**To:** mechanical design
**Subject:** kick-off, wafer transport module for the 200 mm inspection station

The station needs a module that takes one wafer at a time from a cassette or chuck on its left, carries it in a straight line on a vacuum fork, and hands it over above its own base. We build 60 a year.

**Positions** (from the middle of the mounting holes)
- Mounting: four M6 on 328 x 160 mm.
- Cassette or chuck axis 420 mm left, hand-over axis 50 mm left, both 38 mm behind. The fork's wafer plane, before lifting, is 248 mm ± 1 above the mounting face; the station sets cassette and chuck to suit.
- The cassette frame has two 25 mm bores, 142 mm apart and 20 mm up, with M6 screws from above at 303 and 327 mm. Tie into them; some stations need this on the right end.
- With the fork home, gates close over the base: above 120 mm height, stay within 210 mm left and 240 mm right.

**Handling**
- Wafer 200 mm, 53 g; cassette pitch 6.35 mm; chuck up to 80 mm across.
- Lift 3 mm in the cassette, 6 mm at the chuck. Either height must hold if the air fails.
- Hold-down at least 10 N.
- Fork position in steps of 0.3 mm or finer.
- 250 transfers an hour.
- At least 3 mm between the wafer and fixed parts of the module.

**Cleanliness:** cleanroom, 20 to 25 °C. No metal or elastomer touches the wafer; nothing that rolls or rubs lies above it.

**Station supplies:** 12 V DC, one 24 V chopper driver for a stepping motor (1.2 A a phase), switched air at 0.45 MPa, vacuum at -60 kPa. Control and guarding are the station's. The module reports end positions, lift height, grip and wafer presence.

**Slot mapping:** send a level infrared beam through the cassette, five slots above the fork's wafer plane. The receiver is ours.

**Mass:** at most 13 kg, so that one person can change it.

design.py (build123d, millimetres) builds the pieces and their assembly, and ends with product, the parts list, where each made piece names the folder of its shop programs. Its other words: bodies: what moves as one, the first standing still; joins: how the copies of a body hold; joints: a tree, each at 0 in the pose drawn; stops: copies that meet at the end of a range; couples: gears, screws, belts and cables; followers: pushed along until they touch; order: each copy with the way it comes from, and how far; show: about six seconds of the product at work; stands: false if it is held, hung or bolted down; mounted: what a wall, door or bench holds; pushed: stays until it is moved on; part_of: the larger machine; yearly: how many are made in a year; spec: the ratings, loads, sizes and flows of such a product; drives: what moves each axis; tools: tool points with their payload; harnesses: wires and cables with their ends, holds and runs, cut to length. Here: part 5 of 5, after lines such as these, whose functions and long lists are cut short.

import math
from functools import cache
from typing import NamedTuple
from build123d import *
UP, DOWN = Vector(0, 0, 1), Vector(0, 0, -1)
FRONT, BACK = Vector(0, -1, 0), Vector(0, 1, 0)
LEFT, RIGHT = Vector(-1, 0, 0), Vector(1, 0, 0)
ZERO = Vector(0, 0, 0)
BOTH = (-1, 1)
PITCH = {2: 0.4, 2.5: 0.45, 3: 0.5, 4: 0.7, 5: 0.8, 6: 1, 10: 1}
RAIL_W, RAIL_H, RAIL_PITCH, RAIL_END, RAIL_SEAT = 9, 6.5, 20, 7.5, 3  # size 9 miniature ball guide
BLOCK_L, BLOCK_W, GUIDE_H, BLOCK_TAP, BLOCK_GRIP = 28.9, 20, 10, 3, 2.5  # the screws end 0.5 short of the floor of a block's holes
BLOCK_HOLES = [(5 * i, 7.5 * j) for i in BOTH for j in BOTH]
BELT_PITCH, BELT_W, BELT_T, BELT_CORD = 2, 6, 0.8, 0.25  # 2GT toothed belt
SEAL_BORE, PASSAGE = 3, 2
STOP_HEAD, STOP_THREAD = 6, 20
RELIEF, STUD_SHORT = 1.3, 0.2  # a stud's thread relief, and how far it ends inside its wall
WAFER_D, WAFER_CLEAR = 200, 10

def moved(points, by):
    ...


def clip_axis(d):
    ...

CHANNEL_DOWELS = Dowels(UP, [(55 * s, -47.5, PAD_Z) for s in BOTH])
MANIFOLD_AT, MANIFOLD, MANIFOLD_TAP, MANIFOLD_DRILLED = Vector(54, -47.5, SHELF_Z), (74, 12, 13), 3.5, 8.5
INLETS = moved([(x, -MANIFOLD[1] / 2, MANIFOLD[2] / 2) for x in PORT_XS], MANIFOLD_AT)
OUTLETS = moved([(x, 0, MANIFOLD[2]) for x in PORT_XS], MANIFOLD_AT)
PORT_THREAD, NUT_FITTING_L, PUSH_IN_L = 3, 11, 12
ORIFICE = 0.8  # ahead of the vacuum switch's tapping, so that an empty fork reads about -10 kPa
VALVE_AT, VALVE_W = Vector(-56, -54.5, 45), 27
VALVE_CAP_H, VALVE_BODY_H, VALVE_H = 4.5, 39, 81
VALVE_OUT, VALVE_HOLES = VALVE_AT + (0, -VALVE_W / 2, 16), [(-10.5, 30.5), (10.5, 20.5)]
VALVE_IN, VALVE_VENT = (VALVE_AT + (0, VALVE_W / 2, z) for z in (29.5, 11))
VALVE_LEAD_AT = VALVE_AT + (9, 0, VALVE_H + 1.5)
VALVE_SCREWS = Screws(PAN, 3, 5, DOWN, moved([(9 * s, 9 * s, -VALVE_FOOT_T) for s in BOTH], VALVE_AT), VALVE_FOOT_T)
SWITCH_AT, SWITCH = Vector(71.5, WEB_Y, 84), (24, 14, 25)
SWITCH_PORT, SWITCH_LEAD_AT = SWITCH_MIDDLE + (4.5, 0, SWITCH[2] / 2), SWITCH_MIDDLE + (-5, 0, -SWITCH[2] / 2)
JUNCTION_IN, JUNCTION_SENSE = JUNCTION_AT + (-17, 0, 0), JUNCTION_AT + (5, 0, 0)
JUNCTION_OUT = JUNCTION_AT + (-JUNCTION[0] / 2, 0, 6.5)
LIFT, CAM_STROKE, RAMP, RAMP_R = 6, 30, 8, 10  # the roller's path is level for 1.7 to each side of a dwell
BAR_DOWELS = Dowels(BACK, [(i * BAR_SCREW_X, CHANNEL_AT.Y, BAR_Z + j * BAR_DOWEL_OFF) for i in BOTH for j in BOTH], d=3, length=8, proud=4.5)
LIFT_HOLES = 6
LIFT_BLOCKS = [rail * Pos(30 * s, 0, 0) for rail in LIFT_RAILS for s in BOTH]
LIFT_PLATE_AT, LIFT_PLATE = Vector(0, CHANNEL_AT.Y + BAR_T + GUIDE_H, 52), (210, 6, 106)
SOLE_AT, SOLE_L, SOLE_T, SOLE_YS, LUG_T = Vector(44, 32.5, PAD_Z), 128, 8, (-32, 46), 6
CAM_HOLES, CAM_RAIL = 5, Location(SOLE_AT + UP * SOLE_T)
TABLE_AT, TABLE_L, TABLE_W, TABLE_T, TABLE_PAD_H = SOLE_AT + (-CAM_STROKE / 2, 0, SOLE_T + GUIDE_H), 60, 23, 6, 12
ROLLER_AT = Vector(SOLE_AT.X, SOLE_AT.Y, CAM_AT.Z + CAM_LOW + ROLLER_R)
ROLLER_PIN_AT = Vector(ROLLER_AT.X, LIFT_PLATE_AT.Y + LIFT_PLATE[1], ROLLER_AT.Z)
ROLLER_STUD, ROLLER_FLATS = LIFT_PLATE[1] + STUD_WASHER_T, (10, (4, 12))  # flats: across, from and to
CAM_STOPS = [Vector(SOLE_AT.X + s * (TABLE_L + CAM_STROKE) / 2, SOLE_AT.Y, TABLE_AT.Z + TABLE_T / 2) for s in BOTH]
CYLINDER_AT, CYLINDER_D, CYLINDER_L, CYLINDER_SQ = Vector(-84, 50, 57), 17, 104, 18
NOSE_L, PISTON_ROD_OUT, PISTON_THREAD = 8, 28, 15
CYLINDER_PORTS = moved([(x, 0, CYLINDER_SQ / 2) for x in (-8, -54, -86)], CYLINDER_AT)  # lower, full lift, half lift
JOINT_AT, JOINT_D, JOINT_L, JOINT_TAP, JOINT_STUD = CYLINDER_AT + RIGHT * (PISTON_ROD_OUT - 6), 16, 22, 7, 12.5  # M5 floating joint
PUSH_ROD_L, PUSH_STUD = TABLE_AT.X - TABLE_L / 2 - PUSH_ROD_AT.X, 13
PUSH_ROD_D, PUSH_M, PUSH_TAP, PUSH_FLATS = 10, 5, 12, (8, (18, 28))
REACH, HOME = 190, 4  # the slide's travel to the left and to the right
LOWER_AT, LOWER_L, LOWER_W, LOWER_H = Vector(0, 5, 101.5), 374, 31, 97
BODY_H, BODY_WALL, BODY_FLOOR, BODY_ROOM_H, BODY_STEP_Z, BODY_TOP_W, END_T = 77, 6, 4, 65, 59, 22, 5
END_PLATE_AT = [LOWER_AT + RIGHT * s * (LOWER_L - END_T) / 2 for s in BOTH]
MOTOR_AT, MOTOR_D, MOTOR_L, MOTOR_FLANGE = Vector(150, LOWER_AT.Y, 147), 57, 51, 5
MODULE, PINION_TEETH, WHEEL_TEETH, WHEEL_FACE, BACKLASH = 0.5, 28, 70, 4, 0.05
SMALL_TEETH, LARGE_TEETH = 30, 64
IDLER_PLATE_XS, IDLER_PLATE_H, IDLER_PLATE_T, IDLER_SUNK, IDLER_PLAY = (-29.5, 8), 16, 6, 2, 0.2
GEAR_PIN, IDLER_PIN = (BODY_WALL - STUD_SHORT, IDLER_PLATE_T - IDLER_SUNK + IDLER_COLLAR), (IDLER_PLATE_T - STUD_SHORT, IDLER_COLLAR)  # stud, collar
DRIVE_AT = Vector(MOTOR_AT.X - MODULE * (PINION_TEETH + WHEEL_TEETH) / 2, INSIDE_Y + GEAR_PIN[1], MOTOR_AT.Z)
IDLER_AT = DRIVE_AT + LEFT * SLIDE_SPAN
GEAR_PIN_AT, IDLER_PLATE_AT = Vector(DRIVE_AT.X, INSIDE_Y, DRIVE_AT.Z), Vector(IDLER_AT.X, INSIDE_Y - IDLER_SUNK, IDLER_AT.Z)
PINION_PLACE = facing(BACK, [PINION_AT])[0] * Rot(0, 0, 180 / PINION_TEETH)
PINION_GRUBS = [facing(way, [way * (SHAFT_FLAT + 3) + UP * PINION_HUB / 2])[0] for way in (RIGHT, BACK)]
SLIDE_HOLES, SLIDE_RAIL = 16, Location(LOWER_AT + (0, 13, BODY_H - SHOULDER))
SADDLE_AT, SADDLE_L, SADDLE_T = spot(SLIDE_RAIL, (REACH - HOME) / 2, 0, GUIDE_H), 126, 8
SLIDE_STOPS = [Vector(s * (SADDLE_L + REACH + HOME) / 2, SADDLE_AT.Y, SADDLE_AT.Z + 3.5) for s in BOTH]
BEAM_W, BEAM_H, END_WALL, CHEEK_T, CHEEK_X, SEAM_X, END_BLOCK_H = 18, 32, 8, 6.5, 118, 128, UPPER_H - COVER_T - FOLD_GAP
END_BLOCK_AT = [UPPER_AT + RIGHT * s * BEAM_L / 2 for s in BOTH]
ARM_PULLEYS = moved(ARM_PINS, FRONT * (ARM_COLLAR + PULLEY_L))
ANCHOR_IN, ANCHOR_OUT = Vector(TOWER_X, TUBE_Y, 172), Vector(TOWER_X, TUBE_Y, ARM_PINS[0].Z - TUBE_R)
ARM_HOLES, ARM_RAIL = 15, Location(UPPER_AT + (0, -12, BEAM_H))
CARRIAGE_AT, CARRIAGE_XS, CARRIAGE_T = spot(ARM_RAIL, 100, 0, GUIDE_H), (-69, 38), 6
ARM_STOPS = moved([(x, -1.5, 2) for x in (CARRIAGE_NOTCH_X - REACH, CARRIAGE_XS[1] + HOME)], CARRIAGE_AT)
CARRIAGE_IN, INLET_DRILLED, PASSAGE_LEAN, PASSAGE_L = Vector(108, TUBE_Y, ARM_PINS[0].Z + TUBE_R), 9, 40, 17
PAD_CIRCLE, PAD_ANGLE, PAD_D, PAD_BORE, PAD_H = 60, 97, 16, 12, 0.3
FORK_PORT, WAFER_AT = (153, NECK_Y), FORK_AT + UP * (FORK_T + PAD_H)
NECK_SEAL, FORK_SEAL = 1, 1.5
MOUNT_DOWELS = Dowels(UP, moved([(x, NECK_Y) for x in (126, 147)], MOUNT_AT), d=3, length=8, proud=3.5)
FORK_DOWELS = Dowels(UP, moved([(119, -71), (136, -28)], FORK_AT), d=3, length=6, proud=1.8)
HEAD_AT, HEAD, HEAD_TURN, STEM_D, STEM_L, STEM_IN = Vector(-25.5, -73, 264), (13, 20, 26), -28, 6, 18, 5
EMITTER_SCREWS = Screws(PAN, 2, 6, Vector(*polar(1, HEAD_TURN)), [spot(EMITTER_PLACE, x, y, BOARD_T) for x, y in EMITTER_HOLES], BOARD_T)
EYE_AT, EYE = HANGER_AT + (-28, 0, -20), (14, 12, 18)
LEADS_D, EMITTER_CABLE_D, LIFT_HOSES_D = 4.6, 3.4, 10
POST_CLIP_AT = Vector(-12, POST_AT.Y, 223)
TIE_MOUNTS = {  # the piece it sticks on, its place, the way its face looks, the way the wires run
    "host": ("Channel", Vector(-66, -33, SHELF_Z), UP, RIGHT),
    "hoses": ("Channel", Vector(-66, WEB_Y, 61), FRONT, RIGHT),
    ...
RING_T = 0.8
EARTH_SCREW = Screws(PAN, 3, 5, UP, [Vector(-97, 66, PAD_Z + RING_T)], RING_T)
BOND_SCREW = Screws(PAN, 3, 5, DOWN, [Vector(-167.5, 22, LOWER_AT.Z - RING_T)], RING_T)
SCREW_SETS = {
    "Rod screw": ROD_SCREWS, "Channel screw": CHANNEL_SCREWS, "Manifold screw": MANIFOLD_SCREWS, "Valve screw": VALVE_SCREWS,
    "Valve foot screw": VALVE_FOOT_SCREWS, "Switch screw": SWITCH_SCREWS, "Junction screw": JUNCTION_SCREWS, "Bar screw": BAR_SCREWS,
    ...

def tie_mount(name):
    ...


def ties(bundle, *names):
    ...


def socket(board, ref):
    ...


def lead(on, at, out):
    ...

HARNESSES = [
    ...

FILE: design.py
    {"name": "Earth",
     "ends": {"housing": {"on": "Bond screw-1", "by": "ring M3", "at": BOND_SCREW.seats[0] + UP * RING_T, "out": BACK},
              "base": {"on": "Earth screw-1", "by": "ring M3", "at": EARTH_SCREW.seats[0] + DOWN * RING_T, "out": LEFT.rotate(Axis.Z, -25), "after": "Earth screw-1"}},
     "runs": [{"via": ["housing", 155, (-171, 60, 98), (-170, 90, 86), (-165, 102, 73), (-158, 98, 58), (-135, 85, 40), "base"], "cover": "sleeve"}],
     "wires": [["EARTH", "housing.1", "base.1", "AWG14 green-yellow flex"]]},
    {"name": "Post",
     "ends": {"board": socket("Junction board-1", "J4"), "post": {**socket("Post board-1", "J1"), "after": "Post board screw-1"}},
     "holds": ties(3.9, "upright"),
     "runs": [{"via": ["post", 51, (25, -79, 215), (18, -79, 200), "upright", 78, (12, -79, 152), (17, -62, 140), "board"], "cover": "white spiral"}],
     "wires": [[net, f"post.{n}", f"board.{n}", f"AWG26 {colour}", 0.05] for n, (net, colour) in enumerate([("+12V", "red"), ("WAFER", "white"), ("LAMP", "blue"), ("GND", "black")], 1)]},
    {"name": "Emitter",
     "ends": {"head": {**socket("Emitter board-1", "J1"), "out": (EMITTER_SCREWS.out + FRONT * 0.6 + DOWN * 0.7).normalized()}, "post": socket("Post board-1", "J3")},
     "holds": {"clip": {"by": "Post clip-1", "at": POST_CLIP_AT + FRONT * clip_axis(EMITTER_CABLE_D), "along": UP}, "sleeve": {"at": (-11, -99, 240), "along": UP}, "tail": {"at": (-44, -90, 203), "along": UP}},
     "runs": [{"via": ["head", 43, (-12, -93, 266), (-11, -99, 255), "sleeve"], "cover": "shrink"},
              ["sleeve", 17, "clip", 59, (-19, -99, 203), (-33, -96, 191), "tail"], {"via": ["tail", 40, (-44, -84, 221), "post"], "cover": "shrink"}],
     "cables": [{"kind": "grey 2x0.14 cable", "d": EMITTER_CABLE_D, "colour": "grey", "from": "head", "to": "post", "cores": [["+12V", "1", "1", "brown", 0.02], ["BEAM", "2", "2", "white", 0.02]]}]},
    {"name": "Wafer sensor", "after": "Post board screw-1",
     "ends": {"eye": lead("Wafer sensor-1", EYE_AT + (4, EYE[1] / 2, -EYE[2] / 2), DOWN), "post": socket("Post board-1", "J2")},
     "runs": [["eye", 55, (-20, -64, 200), (-11, -75, 192), "post"]],
     "wires": [[net, f"eye.{n}", f"post.{n}", f"AWG26 {colour}", 0.02] for n, (net, colour) in enumerate([("+12V", "brown"), ("WAFER", "black"), ("GND", "blue")], 1)]},
    {"name": "Valve",
     "ends": {"coil": lead("Valve coil-1", VALVE_LEAD_AT, UP), "board": socket("Junction board-1", "J5")},
     "runs": [{"via": ["coil", 159, (-47, -54, 136), (-34, -53, 134), (-35, -52, 94), (-28, -52, 76), (-15, -54, 88), (-8, -52, 133), "board"], "cover": "white ties", "dressed": True}],
     "wires": [[net, f"coil.{n}", f"board.{n}", "AWG24 red", 0.5] for n, net in enumerate(["+12V", "COIL"], 1)]},
    {"name": "Vacuum switch",
     "ends": {"switch": lead("Vacuum switch-1", SWITCH_LEAD_AT, DOWN), "board": socket("Junction board-1", "J6")},
     "runs": [["switch", 74, (60, -30, 54), (42, -35, 50), (27, -41, 54), "board"]],
     "wires": [[net, f"switch.{n}", f"board.{n}", f"AWG26 {colour}", 0.03] for n, (net, colour) in enumerate([("+12V", "brown"), ("VACUUM", "black"), ("GND", "blue")], 1)]},
]

# ================================================================ product
ALU, SHEET_ALU, STAINLESS, FREE_STAINLESS, ALUMINA = "aluminium 6061-T6", "aluminium 5052-H32", "stainless steel 304", "stainless steel 303", "ceramic Al2O3"
BLACK, GREY, PURPLE, BRIGHT, STEEL = "#2c2f36 anodised", "#4a484a anodised", "#4d2c3a anodised", "aluminium", "stainless steel"


def bought(name, material, finish, grams, *threads):
    return {"bought": name, "material": material, "finish": finish, "grams": grams, "threads": list(threads)}


def thread(m, start, way, length, male=False):
    return {"male": male, "d": m, "pitch": PITCH[m], "from": Vector(start), "to": Vector(start) + way * length}


# Studs, ports and the holes of the stop bolts; the other tapped holes follow from their screws.
THREADS = {
    "Roller pin": [thread(6, DOWN * RELIEF, DOWN, ROLLER_STUD - RELIEF, True)],
    "Lift plate": [thread(6, ROLLER_PIN_AT - LIFT_PLATE_AT, FRONT, LIFT_PLATE[1])],
    "Gear pin": [thread(4, DOWN * RELIEF, DOWN, GEAR_PIN[0] - RELIEF, True)],
    "Lower body": [thread(4, GEAR_PIN_AT - LOWER_AT, FRONT, BODY_WALL)],
    "Idler pin": [thread(4, DOWN * RELIEF, DOWN, IDLER_PIN[0] - RELIEF, True)],
    "Idler plate": [thread(4, ZERO, BACK, IDLER_PLATE_T)],
    "Manifold": [thread(5, port - MANIFOLD_AT, way, MANIFOLD_TAP) for way, ports in ((BACK, INLETS), (DOWN, OUTLETS)) for port in ports],
    "Cam sole": [thread(4, (s * SOLE_L / 2, 0, stop.Z - SOLE_AT.Z), LEFT * s, LUG_T) for s, stop in zip(BOTH, CAM_STOPS)],
    **{f"{side} end plate": [thread(4, (-END_T / 2, stop.Y - at.Y, stop.Z - at.Z), RIGHT, END_T)] for side, stop, at in zip(("Left", "Right"), SLIDE_STOPS, END_PLATE_AT)},
    **{f"{side} end block": [thread(4, (0, stop.Y - at.Y, stop.Z - at.Z), RIGHT * s, END_WALL)] for side, s, stop, at in zip(("Left", "Right"), BOTH, ARM_STOPS, END_BLOCK_AT)},
    "Push rod": [thread(PUSH_M, ZERO, UP, PUSH_TAP), thread(PUSH_M, UP * (PUSH_ROD_L + PUSH_STUD), DOWN, PUSH_STUD - 3, True)],
}


def made(material, finish, *names):
    return {name: {"folder": name.lower().replace(" ", "_"), "material": material, "finish": finish, **({"threads": THREADS[name]} if name in THREADS else {})} for name in names}


def fitting(name, m, grams, material="brass C360", finish="nickel"):
    return bought(name, material, finish, grams, thread(m, ZERO, DOWN, PORT_THREAD, True))


def guide(axis, count):
    length = (count - 1) * RAIL_PITCH + 2 * RAIL_END
    name = f"miniature linear ball guide size 9, rail {length:.0f} with two blocks, stainless"
    return {f"{axis} rail": bought(name, "stainless steel 440C", STEEL, round(0.38 * length)),
            f"{axis} block": bought(name, "stainless steel 440C", STEEL, 16, *[thread(3, (x, y, GUIDE_H), DOWN, BLOCK_TAP) for x, y in BLOCK_HOLES])}


def each(name, *numbers):
    return [f"{name}-{n}" for n in numbers]


def copies(name, count):
    return each(name, *range(1, count + 1))


def layers(name):
    """The washers of a set of screws, if it has any, then the screws."""
    group = SCREW_SETS[name]
    return [copies(n, len(group.seats)) for n in [name.replace("screw", "washer")] * group.washer + [name]]


def fasteners(*names):
    return [copy for name in names for layer in layers(name) for copy in layer]


def step(what, way=None, travel=30, **more):
    what = [what] if isinstance(what, str) else what
    return {"put": what, **({"from": way, "travel": travel} if way else {}), **more}


def fasten(*names):
    return [step(layer, SCREW_SETS[name].out, SCREW_SETS[name].length + 4) for name in names for layer in layers(name)]


def unit(name, steps, way=None, travel=30, **more):
    return [{"group": name, "steps": steps}, step("@" + name, way, travel, **more)]


def tie_steps(piece):
    return [step(tie_mount(name), way, 10) for name, (on, _, way, _) in TIE_MOUNTS.items() if on == piece]


def rail_steps(axis, *hidden):
    """A rail's screws; for those under a block, the blocks are pushed aside."""
    name, group = f"{axis} rail screw", SCREW_SETS[f"{axis} rail screw"]
    free = [n for n in range(1, len(group.seats) + 1) if not any(n in numbers for numbers, _ in hidden)]
    return [step(each(name, *free), group.out, 14)] + [
        step(each(name, *numbers), group.out, 14, aside={f"{axis} block-{n}": by for n, by in pushes.items()}) for numbers, pushes in hidden]


def stop_steps(axis, n, **more):
    way = RIGHT if n == 1 else LEFT
    return unit(f"{axis.lower()} stop {n}", [step(f"{axis} stop-{n}"), step(f"{axis} stop nut-{n}", -way, STOP_THREAD + 2)], way, STOP_THREAD, **more)


def hub_steps(n, wheel, out, *pressed):
    """Rings are pressed onto a pulley, then two bearings and their spacer go in; out points away from its pin's collar."""
    near, far = ([f"Inner ring-{k}", f"Outer ring-{k}"] for k in (2 * n - 1, 2 * n))
    return [step(wheel), *pressed, step(near, -out, 12), step(f"Bearing spacer-{n}", out, 16), step(far, out, 12)]


def hinge(name, on, at):
    return {"name": name, "type": "hinge", "on": on, "moves": name, "at": at, "axis": BACK}


def slide(name, on, at, axis, limits):
    return {"name": name, "type": "slide", "on": on, "moves": name, "at": at, "axis": axis, "range": limits}


MOTOR = "stepper motor NEMA 23, round case, 1.8 deg, 6 V 1.2 A, 0.4 N m, six leads"
CYLINDER = "dual-stroke air cylinder, bore 16, strokes 15 and 30, M5 ports"
VALVE = "3/2 vacuum solenoid valve 12 V DC 6 W, M5 ports"
VACUUM_SWITCH = "electronic vacuum switch 0 to -100 kPa, 12 V 0.3 W, NPN"

product = {
    "name": "Wafer inspection transport, 200 mm",
    "yearly": 60,
    "part_of": "wafer inspection station",
    "stands": False, "mounted": ["Base-1"],  # by the host's four M6 through the feet
    "pieces": {
        **made("aluminium A356", "#48484a paint", "Base"),
        **made("aluminium 6063-T6", PURPLE, "Channel"),
        **made(ALU, GREY, "Post"),
        **made(ALU, "#a9adb2 anodised", "Emitter head"),
        **made(ALU, BLACK, "Manifold", "Junction block", "Lift plate", "Cam sole", "Cam table", "Lower body", "Left end plate", "Right end plate", "Saddle", "Drive arm",
               "Anchor bracket", "Anchor block", "Beam", "Left end block", "Right end block", "Carriage", "Fork mount", "Fork clamp", "Post cap", "Sensor plate",
               "Lower strip", "Belt cover", "Top strip"),
        **made(SHEET_ALU, BLACK, "Rear cover", "Lid"),
        **made(ALU, GREY, "Slide pulley", "Arm pulley"),
        **made(ALU, BRIGHT, "Slide flange", "Arm flange", "Tube sheave"),
        **made(STAINLESS, STEEL, "Rod", "Guide bar", "Valve foot", "Cylinder foot", "Cam flag", "Slide flag", "Idler plate", "Belt clamp"),
        **made(FREE_STAINLESS, STEEL, "Roller pin", "Push rod", "Pinion", "Gear pin", "Idler pin", "Arm pin", "Bearing spacer", "Pin sleeve"),
        **made("stainless steel 420", STEEL, "Lift cam"),
        **made("brass C360", "brass", "Gear wheel"),
        **made(ALUMINA, "#e2e2dc ceramic", "Fork"),
        **made("stainless steel 430", STEEL, "Duct cover"),
        **made("FR4", "green", "Slot board", "Junction board", "Post board"),
        **made("FR4", "white", "Emitter board"),
        **{name: {"bought": f"{s.kind} M{s.m}x{s.length}", "finish": "blackened steel" if name in ("Post screw", "Lock screw") else STEEL} for name, s in SCREW_SETS.items()},
        **{name.replace("screw", "washer"): {"bought": f"ISO7089 M{s.m}", "finish": STEEL} for name, s in SCREW_SETS.items() if s.washer},
        **guide("Lift", LIFT_HOLES), **guide("Cam", CAM_HOLES), **guide("Slide", SLIDE_HOLES), **guide("Arm", ARM_HOLES),
        **{f"{axis} stop": bought("stop bolt M4x20 with urethane tip", STAINLESS, STEEL, 3, thread(4, DOWN * STOP_HEAD, DOWN, STOP_THREAD, True)) for axis in ("Cam", "Slide", "Arm")},
        **{f"{axis} stop nut": {"bought": "ISO4035 M4", "finish": STEEL} for axis in ("Cam", "Slide", "Arm")},
        "Nose nut": {"bought": "ISO4035 M10x1", "finish": STEEL},
        "Push rod nut": {"bought": "ISO4035 M5", "finish": STEEL},
        "Table nut": {"bought": "ISO4032 M5", "finish": STEEL},
        "Push rod washer": {"bought": "ISO7089 M5", "finish": STEEL},
        "Stud washer": {"bought": "ISO7089 M6", "finish": STEEL},
        "Pinion set screw": {"bought": "ISO4026 M3x3"},
        "Port plug": {"bought": "ISO4026 M3x3", "finish": STEEL},
        "Stem": {"bought": f"ISO2338 {STEM_D}x{STEM_L}"},
        **{name: {"bought": f"ISO2338 {pins.d}x{pins.length}"} for name, pins in (("Dowel", CHANNEL_DOWELS), ("Bar dowel", BAR_DOWELS), ("Mount dowel", MOUNT_DOWELS), ("Fork dowel", FORK_DOWELS))},
        "Inner ring": {"bought": "BEARING 685"},
        "Outer ring": {"bought": "BEARING 685"},
        "Roller inner ring": {"bought": "BEARING 625"},
        "Roller outer ring": {"bought": "BEARING 625"},
        "Pulley clip": {"bought": "DIN6799 4"},
        "Roller clip": {"bought": "DIN6799 4"},
        **{name: {"bought": f"ORING {SEAL_BORE}x{cord}", "material": "rubber FKM"} for name, cord in (("Port seal", NECK_SEAL), ("Fork seal", FORK_SEAL))},
        "Thin spacer": bought("board spacer 5 x 2.7 x 1", "PA6", "white plastic", 0.02),
        "Short spacer": bought("board spacer 5 x 2.7 x 3", "PA6", "white plastic", 0.1),
        "Long spacer": bought("board spacer 5 x 2.7 x 8", "PA6", "white plastic", 0.1),
        "Slide belt": bought("toothed belt 2GT, 6 wide, 600 long, corded polyurethane", "rubber PU", "#7a4526 rubber", 6),
        "Arm belt": bought("toothed belt 2GT, 6 wide, 704 long, corded polyurethane", "rubber PU", "#7a4526 rubber", 7),
        "Motor case": bought(MOTOR, "mild steel S235", "#d3d6d8 paint", 505),
        "Motor shaft": bought(MOTOR, FREE_STAINLESS, STEEL, 15),
        "Cylinder body": bought(CYLINDER, STAINLESS, STEEL, 92, thread(10, ZERO, RIGHT, NOSE_L, True), *[thread(5, p - CYLINDER_AT, DOWN, 4) for p in CYLINDER_PORTS]),
        "Piston rod": bought(CYLINDER, STAINLESS, "chrome", 11, thread(5, UP * PISTON_ROD_OUT, DOWN, PISTON_THREAD, True)),
        "Floating joint": bought("floating joint M5 for air cylinders, 0.5 offset and 5 deg each way", FREE_STAINLESS, STEEL, 20,
                                 thread(PUSH_M, ZERO, UP, JOINT_TAP), thread(PUSH_M, UP * JOINT_L, UP, JOINT_STUD, True)),
        "Valve cap": bought(VALVE, ALU, BLACK, 8, *[thread(3, (p.X, p.Y, 0), UP, VALVE_CAP_H) for p in moved(VALVE_SCREWS.seats, -VALVE_AT)]),
        "Valve body": bought(VALVE, ALU, "#d5d5d0 paint", 62, thread(5, VALVE_OUT - VALVE_AT, BACK, 4), *[thread(5, p - VALVE_AT, FRONT, 4) for p in (VALVE_IN, VALVE_VENT)]),
        "Valve coil": bought(VALVE, "PBT-GF30", "black plastic", 110),
        "Vacuum switch": bought(VACUUM_SWITCH, ALU, BRIGHT, 24, thread(3, SWITCH_PORT - SWITCH_AT, DOWN, 4)),
        "Switch filter": bought(VACUUM_SWITCH, "brass C360", "nickel", 4),
        "Switch nipple": bought(VACUUM_SWITCH, "brass C360", "nickel", 2),
        "Inlet fitting": fitting("push-in fitting M5, tube 6", 5, 4, "PBT-GF30", "black plastic"),
        "Elbow": fitting("push-in elbow fitting M5, tube 6", 5, 5, "PBT-GF30", "black plastic"),
        "Large restrictor": fitting("dual meter-in and meter-out flow restrictor elbow fitting M5, tube 6", 5, 12, "PBT-GF30", "black plastic"),
        "Small restrictor": fitting("dual meter-in and meter-out flow restrictor elbow fitting M5, tube 4", 5, 11, "PBT-GF30", "black plastic"),
        "Vent filter": fitting("sintered breather filter M5", 5, 1.5),
        "Tube fitting": fitting("compression fitting M5, tube 6", 5, 4),
        "Orifice fitting": fitting(f"compression fitting M5, tube 6, with a fixed orifice of {ORIFICE}", 5, 4),
        "Large barb": fitting("barb fitting M5, tube 4 x 2.5", 5, 1.5),
        "Small barb": fitting("barb fitting M3, tube 4 x 2.5", 3, 0.7),
        "Slot sensor": bought("slot photo interrupter, gap 5", "PC", "black plastic", 0.7),
        "Wafer sensor": bought("convergent reflective sensor, 5 to 25 mm, 12 V 0.2 W, NPN", "PBT-GF30", "black plastic", 6),
        "Tie mount": bought("self-adhesive cable tie mount 12 x 12", "PA6", "white plastic", 0.2),
        "Motor tie": bought("cable tie 2.5 x 250", "PA6", "#dedbcb plastic", 0.6),
        "Lead tie": bought("cable tie 2.5 x 100", "PA6", "#dedbcb plastic", 0.1),
        "Grommet": bought("grommet 9 x 12, panel 6", "rubber EPDM", "black rubber", 0.8),
        "Motor plug": bought("crimp plug housing, 6 ways, pitch 5", "PA6", "#ddd6b8 plastic", 5),
        "Host plug": bought("crimp plug housing, 40 ways, pitch 2", "PA6", "black plastic", 3),
        "Post clip": bought("self-adhesive cable clip 12 x 19", "PA6", "#b9b7ae plastic", 0.5),
        "Hose clip": bought("self-adhesive cable clip 19 x 19", "PA6", "#b9b7ae plastic", 0.8),
        "Lead clip": bought("self-adhesive cable clip 25 x 22", "PA6", "#d9d5bf plastic", 2),
        "Open clip": bought("self-adhesive latching cable clip 30 x 24", "PA6", "#d9d9d2 plastic", 3),
    },
    "bodies": {  # each belt runs round, and is listed with the housing that carries it
        "frame": ["Base-1"],
        "cam": ["Cam table-1", "Lift cam-1", "Cam flag-1", "Piston rod-1", "Floating joint-1", "Push rod-1", "Push rod washer-1", "Table nut-1", *copies("Push rod nut", 2), *copies("Cam block", 2),
                *fasteners("Cam block screw", "Cam screw", "Cam flag screw")],
        "lift": ["Lift plate-1", "Stud washer-1", "Roller pin-1", "Roller inner ring-1", "Roller clip-1", "Lower body-1", "Left end plate-1", "Right end plate-1", "Lower strip-1", "Rear cover-1",
                 "Motor case-1", "Motor tie-1", "Gear pin-1", "Idler plate-1", "Idler pin-1", "Slide belt-1", "Slide rail-1", "Anchor bracket-1", "Anchor block-1", "Belt clamp-2", "Port plug-1",
                 *copies("Lift block", 4), *copies("Inner ring", 4), *copies("Bearing spacer", 2), *copies("Pulley clip", 2), *copies("Slide stop", 2), *copies("Slide stop nut", 2),
                 *copies("Small barb", 2), *map(tie_mount, ("under", "middle", "branch")), *each("Slot board", 3, 4), *each("Slot sensor", 3, 4), *copies("Thin spacer", 4),
                 *fasteners("Lift block screw", "Body screw", "Left plate screw", "Right plate screw", "Lower strip screw", "Rear cover screw", "Motor screw", "Idler screw",
                            "Slide rail screw", "Slide board screw", "Bond screw", "Bracket screw", "Anchor screw", "Anchor clamp screw")],
        "roller": ["Roller outer ring-1"],
        "motor": ["Motor shaft-1", "Pinion-1", *copies("Pinion set screw", 2)],
        "drive pulley": ["Slide pulley-1", "Gear wheel-1", "Slide flange-1", *each("Outer ring", 1, 2)],
        "idler": ["Slide pulley-2", *each("Slide flange", 2, 3), *each("Outer ring", 3, 4)],
        "slide": ["Saddle-1", "Drive arm-1", "Belt clamp-1", "Slide flag-1", "Beam-1", "Left end block-1", "Right end block-1", "Belt cover-1", "Top strip-1", "Lid-1",
                  "Arm belt-1", "Arm rail-1", *copies("Slide block", 2), *copies("Arm pin", 2), *copies("Arm stop", 2), *copies("Arm stop nut", 2),
                  *each("Inner ring", 5, 6, 7, 8), *each("Bearing spacer", 3, 4), "Pin sleeve-1", "Pulley clip-3", *each("Dowel", 5, 6),
                  *fasteners("Slide block screw", "Drive arm screw", "Slide clamp screw", "Slide flag screw", "Beam screw", "Left block screw", "Right block screw", "Belt cover screw",
                             "Top strip screw", "Lid screw", "Arm pin screw", "Pin tip screw", "Arm rail screw")],
        "left pulley": ["Arm pulley-1", "Tube sheave-1", "Arm flange-1", *each("Outer ring", 5, 6)],
        "right pulley": ["Arm pulley-2", *each("Outer ring", 7, 8)],
        "arm": ["Carriage-1", "Belt clamp-3", "Small barb-3", "Fork mount-1", "Fork-1", "Duct cover-1", "Fork clamp-1", "Port seal-1", "Fork seal-1", *copies("Arm block", 2),
                *copies("Mount dowel", 2), *copies("Fork dowel", 2), *fasteners("Arm block screw", "Arm clamp screw", "Mount screw", "Fork screw")],
    },
    "joins": [  # studs, set screws, the table nut and the screws of belt clamps and arm pins take threadlocker; fittings take thread sealant
        ["Open clip-1", "Base-1", "glue"], ["Lead clip-1", "Base-1", "glue"], ["Post clip-1", "Post-1", "glue"], ["Hose clip-1", "Post-1", "glue"], ["Duct cover-1", "Fork-1", "glue"],
        *[[tie_mount(name), f"{on}-1", "glue"] for name, (on, *_) in TIE_MOUNTS.items()],
        ["Host plug-1", "Base-1", "rests"], ["Motor tie-1", "Motor case-1", "tie"],
        ["Stem-1", "Emitter head-1", "press"],
        *[[dowel, "Channel-1", "press"] for dowel in copies("Bar dowel", 4)], *[[dowel, "Carriage-1", "press"] for dowel in copies("Mount dowel", 2)],
        *[[dowel, piece, "press"] for dowel, piece in zip(copies("Dowel", 6) + copies("Fork dowel", 2), ["Base-1"] * 4 + ["Beam-1"] * 2 + ["Fork mount-1"] * 2)],
        ["Gear wheel-1", "Slide pulley-1", "press"], ["Slide flange-1", "Slide pulley-1", "press"], ["Slide flange-2", "Slide pulley-2", "press"],
        ["Slide flange-3", "Slide pulley-2", "press"], ["Tube sheave-1", "Arm pulley-1", "press"], ["Arm flange-1", "Arm pulley-1", "press"],
        *[[f"Outer ring-{2 * k + n}", wheel, "glue"] for k, wheel in enumerate(copies("Slide pulley", 2) + copies("Arm pulley", 2)) for n in (1, 2)],
        *[[f"Slot sensor-{n}", f"Slot board-{n}", "solder"] for n in (1, 2, 3, 4)],
    ],
    "joints": [  # the head's aim, the belts' tension and the stops are set and locked at assembly, and are not listed
        slide("cam", "frame", TABLE_AT, RIGHT, [0, CAM_STROKE]),
        slide("lift", "frame", LIFT_BLOCKS[0].position, UP, [0, LIFT]),
        hinge("roller", "lift", ROLLER_AT),
        slide("slide", "lift", SADDLE_AT, RIGHT, [-REACH, HOME]),
        hinge("motor", "lift", MOTOR_AT), hinge("drive pulley", "lift", DRIVE_AT), hinge("idler", "lift", IDLER_AT),
        slide("arm", "slide", CARRIAGE_AT, RIGHT, [-REACH, HOME]),
        hinge("left pulley", "slide", ARM_PULLEYS[0]), hinge("right pulley", "slide", ARM_PULLEYS[1]),
    ],
    "stops": [{"joint": joint, "at": at, "between": [copy, f"{joint.capitalize()} stop-{n}"]}
              for joint, copy, ends in (("cam", "Cam table-1", (0, CAM_STROKE)), ("slide", "Saddle-1", (-REACH, HOME)), ("arm", "Carriage-1", (-REACH, HOME)))
              for n, at in enumerate(ends, 1)],
    "followers": [{"joint": "lift", "between": ["Roller outer ring-1", "Lift cam-1"], "pushed": True}],
    "couples": [
        {"follows": "roller", "drive": "cam", "between": ["Roller outer ring-1", "Lift cam-1"], "friction": True},
        {"follows": "drive pulley", "drive": "slide", "ratio": 360 / (SMALL_TEETH * BELT_PITCH), "between": ["Slide pulley-1", "Belt clamp-1"], "belt": "Slide belt-1"},
        {"follows": "motor", "drive": "drive pulley", "ratio": -WHEEL_TEETH / PINION_TEETH, "between": ["Pinion-1", "Gear wheel-1"]},
        {"follows": "idler", "drive": "drive pulley", "between": ["Slide pulley-2", "Slide pulley-1"], "belt": "Slide belt-1"},
        {"follows": "left pulley", "drive": "slide", "ratio": 360 / (LARGE_TEETH * BELT_PITCH), "between": ["Arm pulley-1", "Belt clamp-2"], "belt": "Arm belt-1"},
        {"follows": "right pulley", "drive": "left pulley", "between": ["Arm pulley-2", "Arm pulley-1"], "belt": "Arm belt-1"},
        {"follows": "arm", "drive": "left pulley", "ratio": LARGE_TEETH * BELT_PITCH / 360, "between": ["Belt clamp-3", "Arm pulley-1"], "belt": "Arm belt-1"},
    ],
    "drives": [
        {"joint": "slide", "by": ["Motor case-1", "Motor shaft-1"], "rated": 45, "peak": 90, "speed": 150, "brake": False},  # 0.2 N m running, 24 mm a turn
        {"joint": "cam", "by": ["Cylinder body-1", "Piston rod-1"], "rated": 70, "peak": 90, "speed": 60, "brake": False},  # bore 16 at 0.45 MPa
    ],
    "tools": [{"on": "Fork-1", "at": WAFER_AT, "payload_kg": 0.06}],
    "harnesses": HARNESSES,
    "order": [  # each endless belt is looped round its two loose pulleys, and the three then slide onto the pins together
        step("Base-1"), step(copies("Rod", 2), LEFT, 50), *fasten("Rod screw", "Carry screw"), step(["Open clip-1", "Lead clip-1"], UP),
        step(copies("Dowel", 4), UP), *unit("channel", [step("Channel-1"), step(copies("Bar dowel", 4), BACK)], UP), *fasten("Channel screw"), step("Grommet-1", FRONT),
        *tie_steps("Channel"), *tie_steps("Base"),
        # lift
        step(copies("Guide bar", 2), BACK), *fasten("Bar screw"),
        step(["Lift rail-1", *each("Lift block", 1, 2)], BACK), step(["Lift rail-2", *each("Lift block", 3, 4)], BACK),
        *rail_steps("Lift", ((2, 11), {1: DOWN * 25, 4: DOWN * 25}), ((5, 8), {2: UP * 25, 3: UP * 25})),
        step("Cam sole-1", path=[UP * 6, BACK * 60]), *fasten("Sole screw"), step("Lift plate-1", UP, 110), *fasten("Lift block screw"),
        step(["Cam rail-1", *copies("Cam block", 2)], UP), *rail_steps("Cam", ((3,), {2: RIGHT * 30}), ((1, 2), {1: RIGHT * 30, 2: RIGHT * 30})),
        *stop_steps("Cam", 1, aside={copy: RIGHT * CAM_STROKE for copy in copies("Cam block", 2)}), *stop_steps("Cam", 2),
        *unit("cam table", [step("Cam table-1"), step("Lift cam-1", UP), *fasten("Cam screw")], UP, 30), *fasten("Cam block screw"),
        step(copies("Long spacer", 4), UP),
        *[s for n in (1, 2) for s in unit(f"slot board {n}", [step(f"Slot board-{n}"), step(f"Slot sensor-{n}", UP)], UP, 30)], *fasten("Cam board screw"),
        *unit("cylinder", [step(["Cylinder body-1", "Piston rod-1"]), step("Cylinder foot-1", RIGHT, 40), step("Nose nut-1", RIGHT, 40), step("Push rod nut-1", RIGHT),
                           step("Floating joint-1", RIGHT), step("Push rod nut-2", RIGHT), step("Push rod-1", RIGHT), step([*copies("Large restrictor", 2), "Small restrictor-1"], UP)], LEFT, 18),
        *fasten("Cylinder foot screw", "Earth screw"),
        step("Push rod washer-1", path=[RIGHT * 9, UP * 30]), step("Table nut-1", path=[RIGHT * 7, UP * 30]),
        *unit("roller", [step("Roller pin-1"), step(["Roller inner ring-1", "Roller outer ring-1"], BACK), step("Roller clip-1", LEFT, 12), step("Stud washer-1", FRONT)], BACK, 60),
        step("Cam flag-1", UP), *fasten("Cam flag screw"),
        # lower housing
        *unit("lower body", [step("Lower body-1"), *fasten("Bond screw")], BACK, 30), *fasten("Body screw"),
        step(["Slide rail-1", *copies("Slide block", 2)], UP), *rail_steps("Slide", ((10, 11, 15, 16), {1: LEFT * 45, 2: LEFT * 45})),
        step("Gear pin-1", BACK),
        *unit("idler plate", [step("Idler plate-1"), step("Idler pin-1", BACK)], BACK, 30), *fasten("Idler screw"),
        *unit("slide belt", [*unit("drive pulley", hub_steps(1, "Slide pulley-1", BACK, step("Gear wheel-1", FRONT), step("Slide flange-1", BACK))),
                             *unit("idler", hub_steps(2, "Slide pulley-2", BACK, step("Slide flange-3", FRONT), step("Slide flange-2", BACK)), BACK),
                             step("Slide belt-1", in_place="wound")], BACK),
        step("Pulley clip-1", LEFT, 12), step("Pulley clip-2", RIGHT, 12),
        *unit("motor", [step(["Motor case-1", "Motor shaft-1"]), step("Pinion-1", BACK),
                        *[step(f"Pinion set screw-{n}", (PINION_PLACE * place).z_axis.direction, 10) for n, place in enumerate(PINION_GRUBS, 1)]], FRONT, 40),
        *fasten("Motor screw"),
        *unit("left end plate", [step("Left end plate-1"), *stop_steps("Slide", 1)], LEFT, 30), *fasten("Left plate screw"),
        *unit("right end plate", [step("Right end plate-1"), *stop_steps("Slide", 2)], RIGHT, 30), *fasten("Right plate screw"),
        step("Saddle-1", UP), *fasten("Slide block screw"),
        step("Drive arm-1", BACK), *fasten("Drive arm screw"),
        step("Belt clamp-1", path=[DOWN * 2, BACK * 30]), *fasten("Slide clamp screw"),
        *[s for n in (3, 4) for s in unit(f"slot board {n}", [step(f"Slot board-{n}"), step(f"Slot sensor-{n}", UP), step(each("Thin spacer", 2 * n - 5, 2 * n - 4), UP)], BACK, 30)],
        *fasten("Slide board screw"),
        step("Slide flag-1", path=[LEFT * 3, BACK * 30]), *fasten("Slide flag screw"), *tie_steps("Lower body"),
        step("Lower strip-1", FRONT), *fasten("Lower strip screw"),
        # upper housing
        *unit("beam", [step("Beam-1"), step(each("Dowel", 5, 6), BACK)], path=[FRONT * 6, UP * 40]), *fasten("Beam screw"),
        step(["Arm rail-1", *copies("Arm block", 2)], UP), *rail_steps("Arm", ((11, 12, 14, 15), {1: LEFT * 90, 2: LEFT * 90})),
        step(copies("Arm pin", 2), FRONT), *fasten("Arm pin screw"),
        *unit("arm belt", [*unit("left pulley", hub_steps(3, "Arm pulley-1", FRONT, step("Tube sheave-1", FRONT), step("Arm flange-1", BACK))),
                           *unit("right pulley", hub_steps(4, "Arm pulley-2", FRONT), FRONT), step("Arm belt-1", in_place="wound")], FRONT),
        step("Pin sleeve-1", FRONT, 12), step("Pulley clip-3", LEFT, 12),
        *unit("anchor", [step("Anchor block-1"), step("Port plug-1", DOWN), step(copies("Small barb", 2), LEFT), step("Anchor bracket-1", DOWN), *fasten("Anchor screw")],
              path=[DOWN * 2, FRONT * 70]),
        *fasten("Bracket screw"), step("Belt clamp-2", UP, 15), *fasten("Anchor clamp screw"),
        *unit("carriage", [step("Carriage-1"), step(copies("Mount dowel", 2), UP), step("Small barb-3", LEFT)], UP, 30), *fasten("Arm block screw"),
        step("Belt clamp-3", path=[DOWN * 2, FRONT * 30]), *fasten("Arm clamp screw"),
        *unit("left end block", [step("Left end block-1"), *stop_steps("Arm", 1)], LEFT, 60), *fasten("Left block screw", "Pin tip screw"),
        *unit("right end block", [step("Right end block-1"), *stop_steps("Arm", 2)], RIGHT, 60), *fasten("Right block screw"),
        step("Lid-1", BACK, 50), *fasten("Lid screw"),
        step("Top strip-1", FRONT), *fasten("Top strip screw"), step("Belt cover-1", FRONT), *fasten("Belt cover screw"),
        step("Rear cover-1", BACK), *fasten("Rear cover screw"),
        # fork
        step("Port seal-1", UP), *unit("fork mount", [step("Fork mount-1"), step(copies("Fork dowel", 2), UP)], UP, 30), *fasten("Mount screw"), step("Fork seal-1", UP),
        *unit("fork", [step("Fork-1"), step("Duct cover-1", DOWN)], UP, 30), step("Fork clamp-1", UP), *fasten("Fork screw"),
        # pneumatics and junction board
        step(copies("Short spacer", 4), FRONT), step("Junction board-1", FRONT, 70), *fasten("Junction board screw"),
        *unit("switch", [step(["Vacuum switch-1", "Switch filter-1", "Switch nipple-1"]), step("Small barb-4", UP)], FRONT, 70), *fasten("Switch screw"),
        *unit("manifold", [step("Manifold-1"), step(copies("Inlet fitting", 4), FRONT), step([*copies("Tube fitting", 3), "Large barb-1"], UP)], path=[UP * 12, FRONT * 60]), *fasten("Manifold screw"),
        *unit("valve", [step(["Valve body-1", "Valve cap-1", "Valve coil-1"]), step("Valve foot-1", DOWN), *fasten("Valve screw"), step("Elbow-1", FRONT), step("Vent filter-1", BACK), step("Elbow-2", BACK)], FRONT, 50),
        *fasten("Valve foot screw"),
        *unit("junction block", [step("Junction block-1"), step(["Orifice fitting-1", "Large barb-3"], DOWN), step("Large barb-2", LEFT)], UP, 20), *fasten("Junction screw"),
        # post
        *unit("post", [step("Post-1"), step("Post clip-1", FRONT), step("Hose clip-1", BACK), *tie_steps("Post")], FRONT, 30), *fasten("Post screw"),
        *unit("post cap", [step("Sensor plate-1"), step("Wafer sensor-1", BACK), *fasten("Wafer sensor screw"), step(each("Short spacer", 5, 6), FRONT), step("Post board-1", FRONT),
                           *fasten("Post board screw"), step("Post cap-1", UP), *fasten("Sensor plate screw")], UP, 60),
        *fasten("Post cap screw"),
        *unit("emitter head", [step("Emitter head-1"), step("Stem-1", DOWN), step("Emitter board-1", EMITTER_SCREWS.out), *fasten("Emitter screw")], UP, 30), *fasten("Lock screw"),
        step(["Motor plug-1", "Host plug-1"], UP, 10), step(["Motor tie-1", "Lead tie-1"], in_place="tied"),
    ],
    "show": [
        {"move": {"slide": -REACH}, "seconds": 1.6},
        {"move": {"cam": CAM_STROKE / 2}, "seconds": 0.6},
        {"move": {"slide": HOME}, "seconds": 1.8},
        {"move": {"cam": CAM_STROKE}, "seconds": 0.6},
        {"move": {"cam": 0}, "seconds": 0.9},
        {"move": {"slide": 0}, "seconds": 0.5},
    ],
    "spec": {
        "size": [595, None, 290],
        "grams": 11400,  # an estimate, without a wafer; the packed unit weighs 14.5 kg
        "wafer": WAFER_D, "volts": 12, "watts": 22, "bar": 4.5, "range_c": [20, 25],
        "mates": [["Fork-1", "end effector 200", WAFER_AT, UP], ["Lower body-1", "NEMA 23 mount", MOTOR_AT, FRONT], ["Manifold-1", "M5"]],
        "work": [{"drive": "slide", "by": "motor", "out": "arm", "travel": REACH + HOME, "newtons": 10, "rated": 45},
                 {"drive": "cam", "by": "fluid", "out": "lift", "travel": LIFT, "newtons": 50, "rated": 70}],
        "flows": [{"of": "air", "bar": 4.5, "in": inlet + BACK * 4, "out": outlet + DOWN * 4, "bore": 2} for inlet, outlet in zip(INLETS[1:], OUTLETS[1:])] + [
            {"of": "air", "bar": -0.6, "in": start, "out": end, "bore": bore_d}
            for start, end, bore_d in ((WAFER_AT + (PAD_CIRCLE, 0, -0.8), CARRIAGE_IN + RIGHT * 5, 0.5), (ANCHOR_OUT + RIGHT * 5, ANCHOR_IN + RIGHT * 5, 1.5),
                                       (JUNCTION_OUT + RIGHT * 4, JUNCTION_IN + UP * 4, 1.5), (OUTLETS[0] + DOWN * 4, INLETS[0] + BACK * 4, 2))],
        "loads": [{"on": "Fork-1", "newtons": 0.6, "way": DOWN, "at": WAFER_AT}, {"in": "Manifold-1", "bar": 4.5}],
    },
}
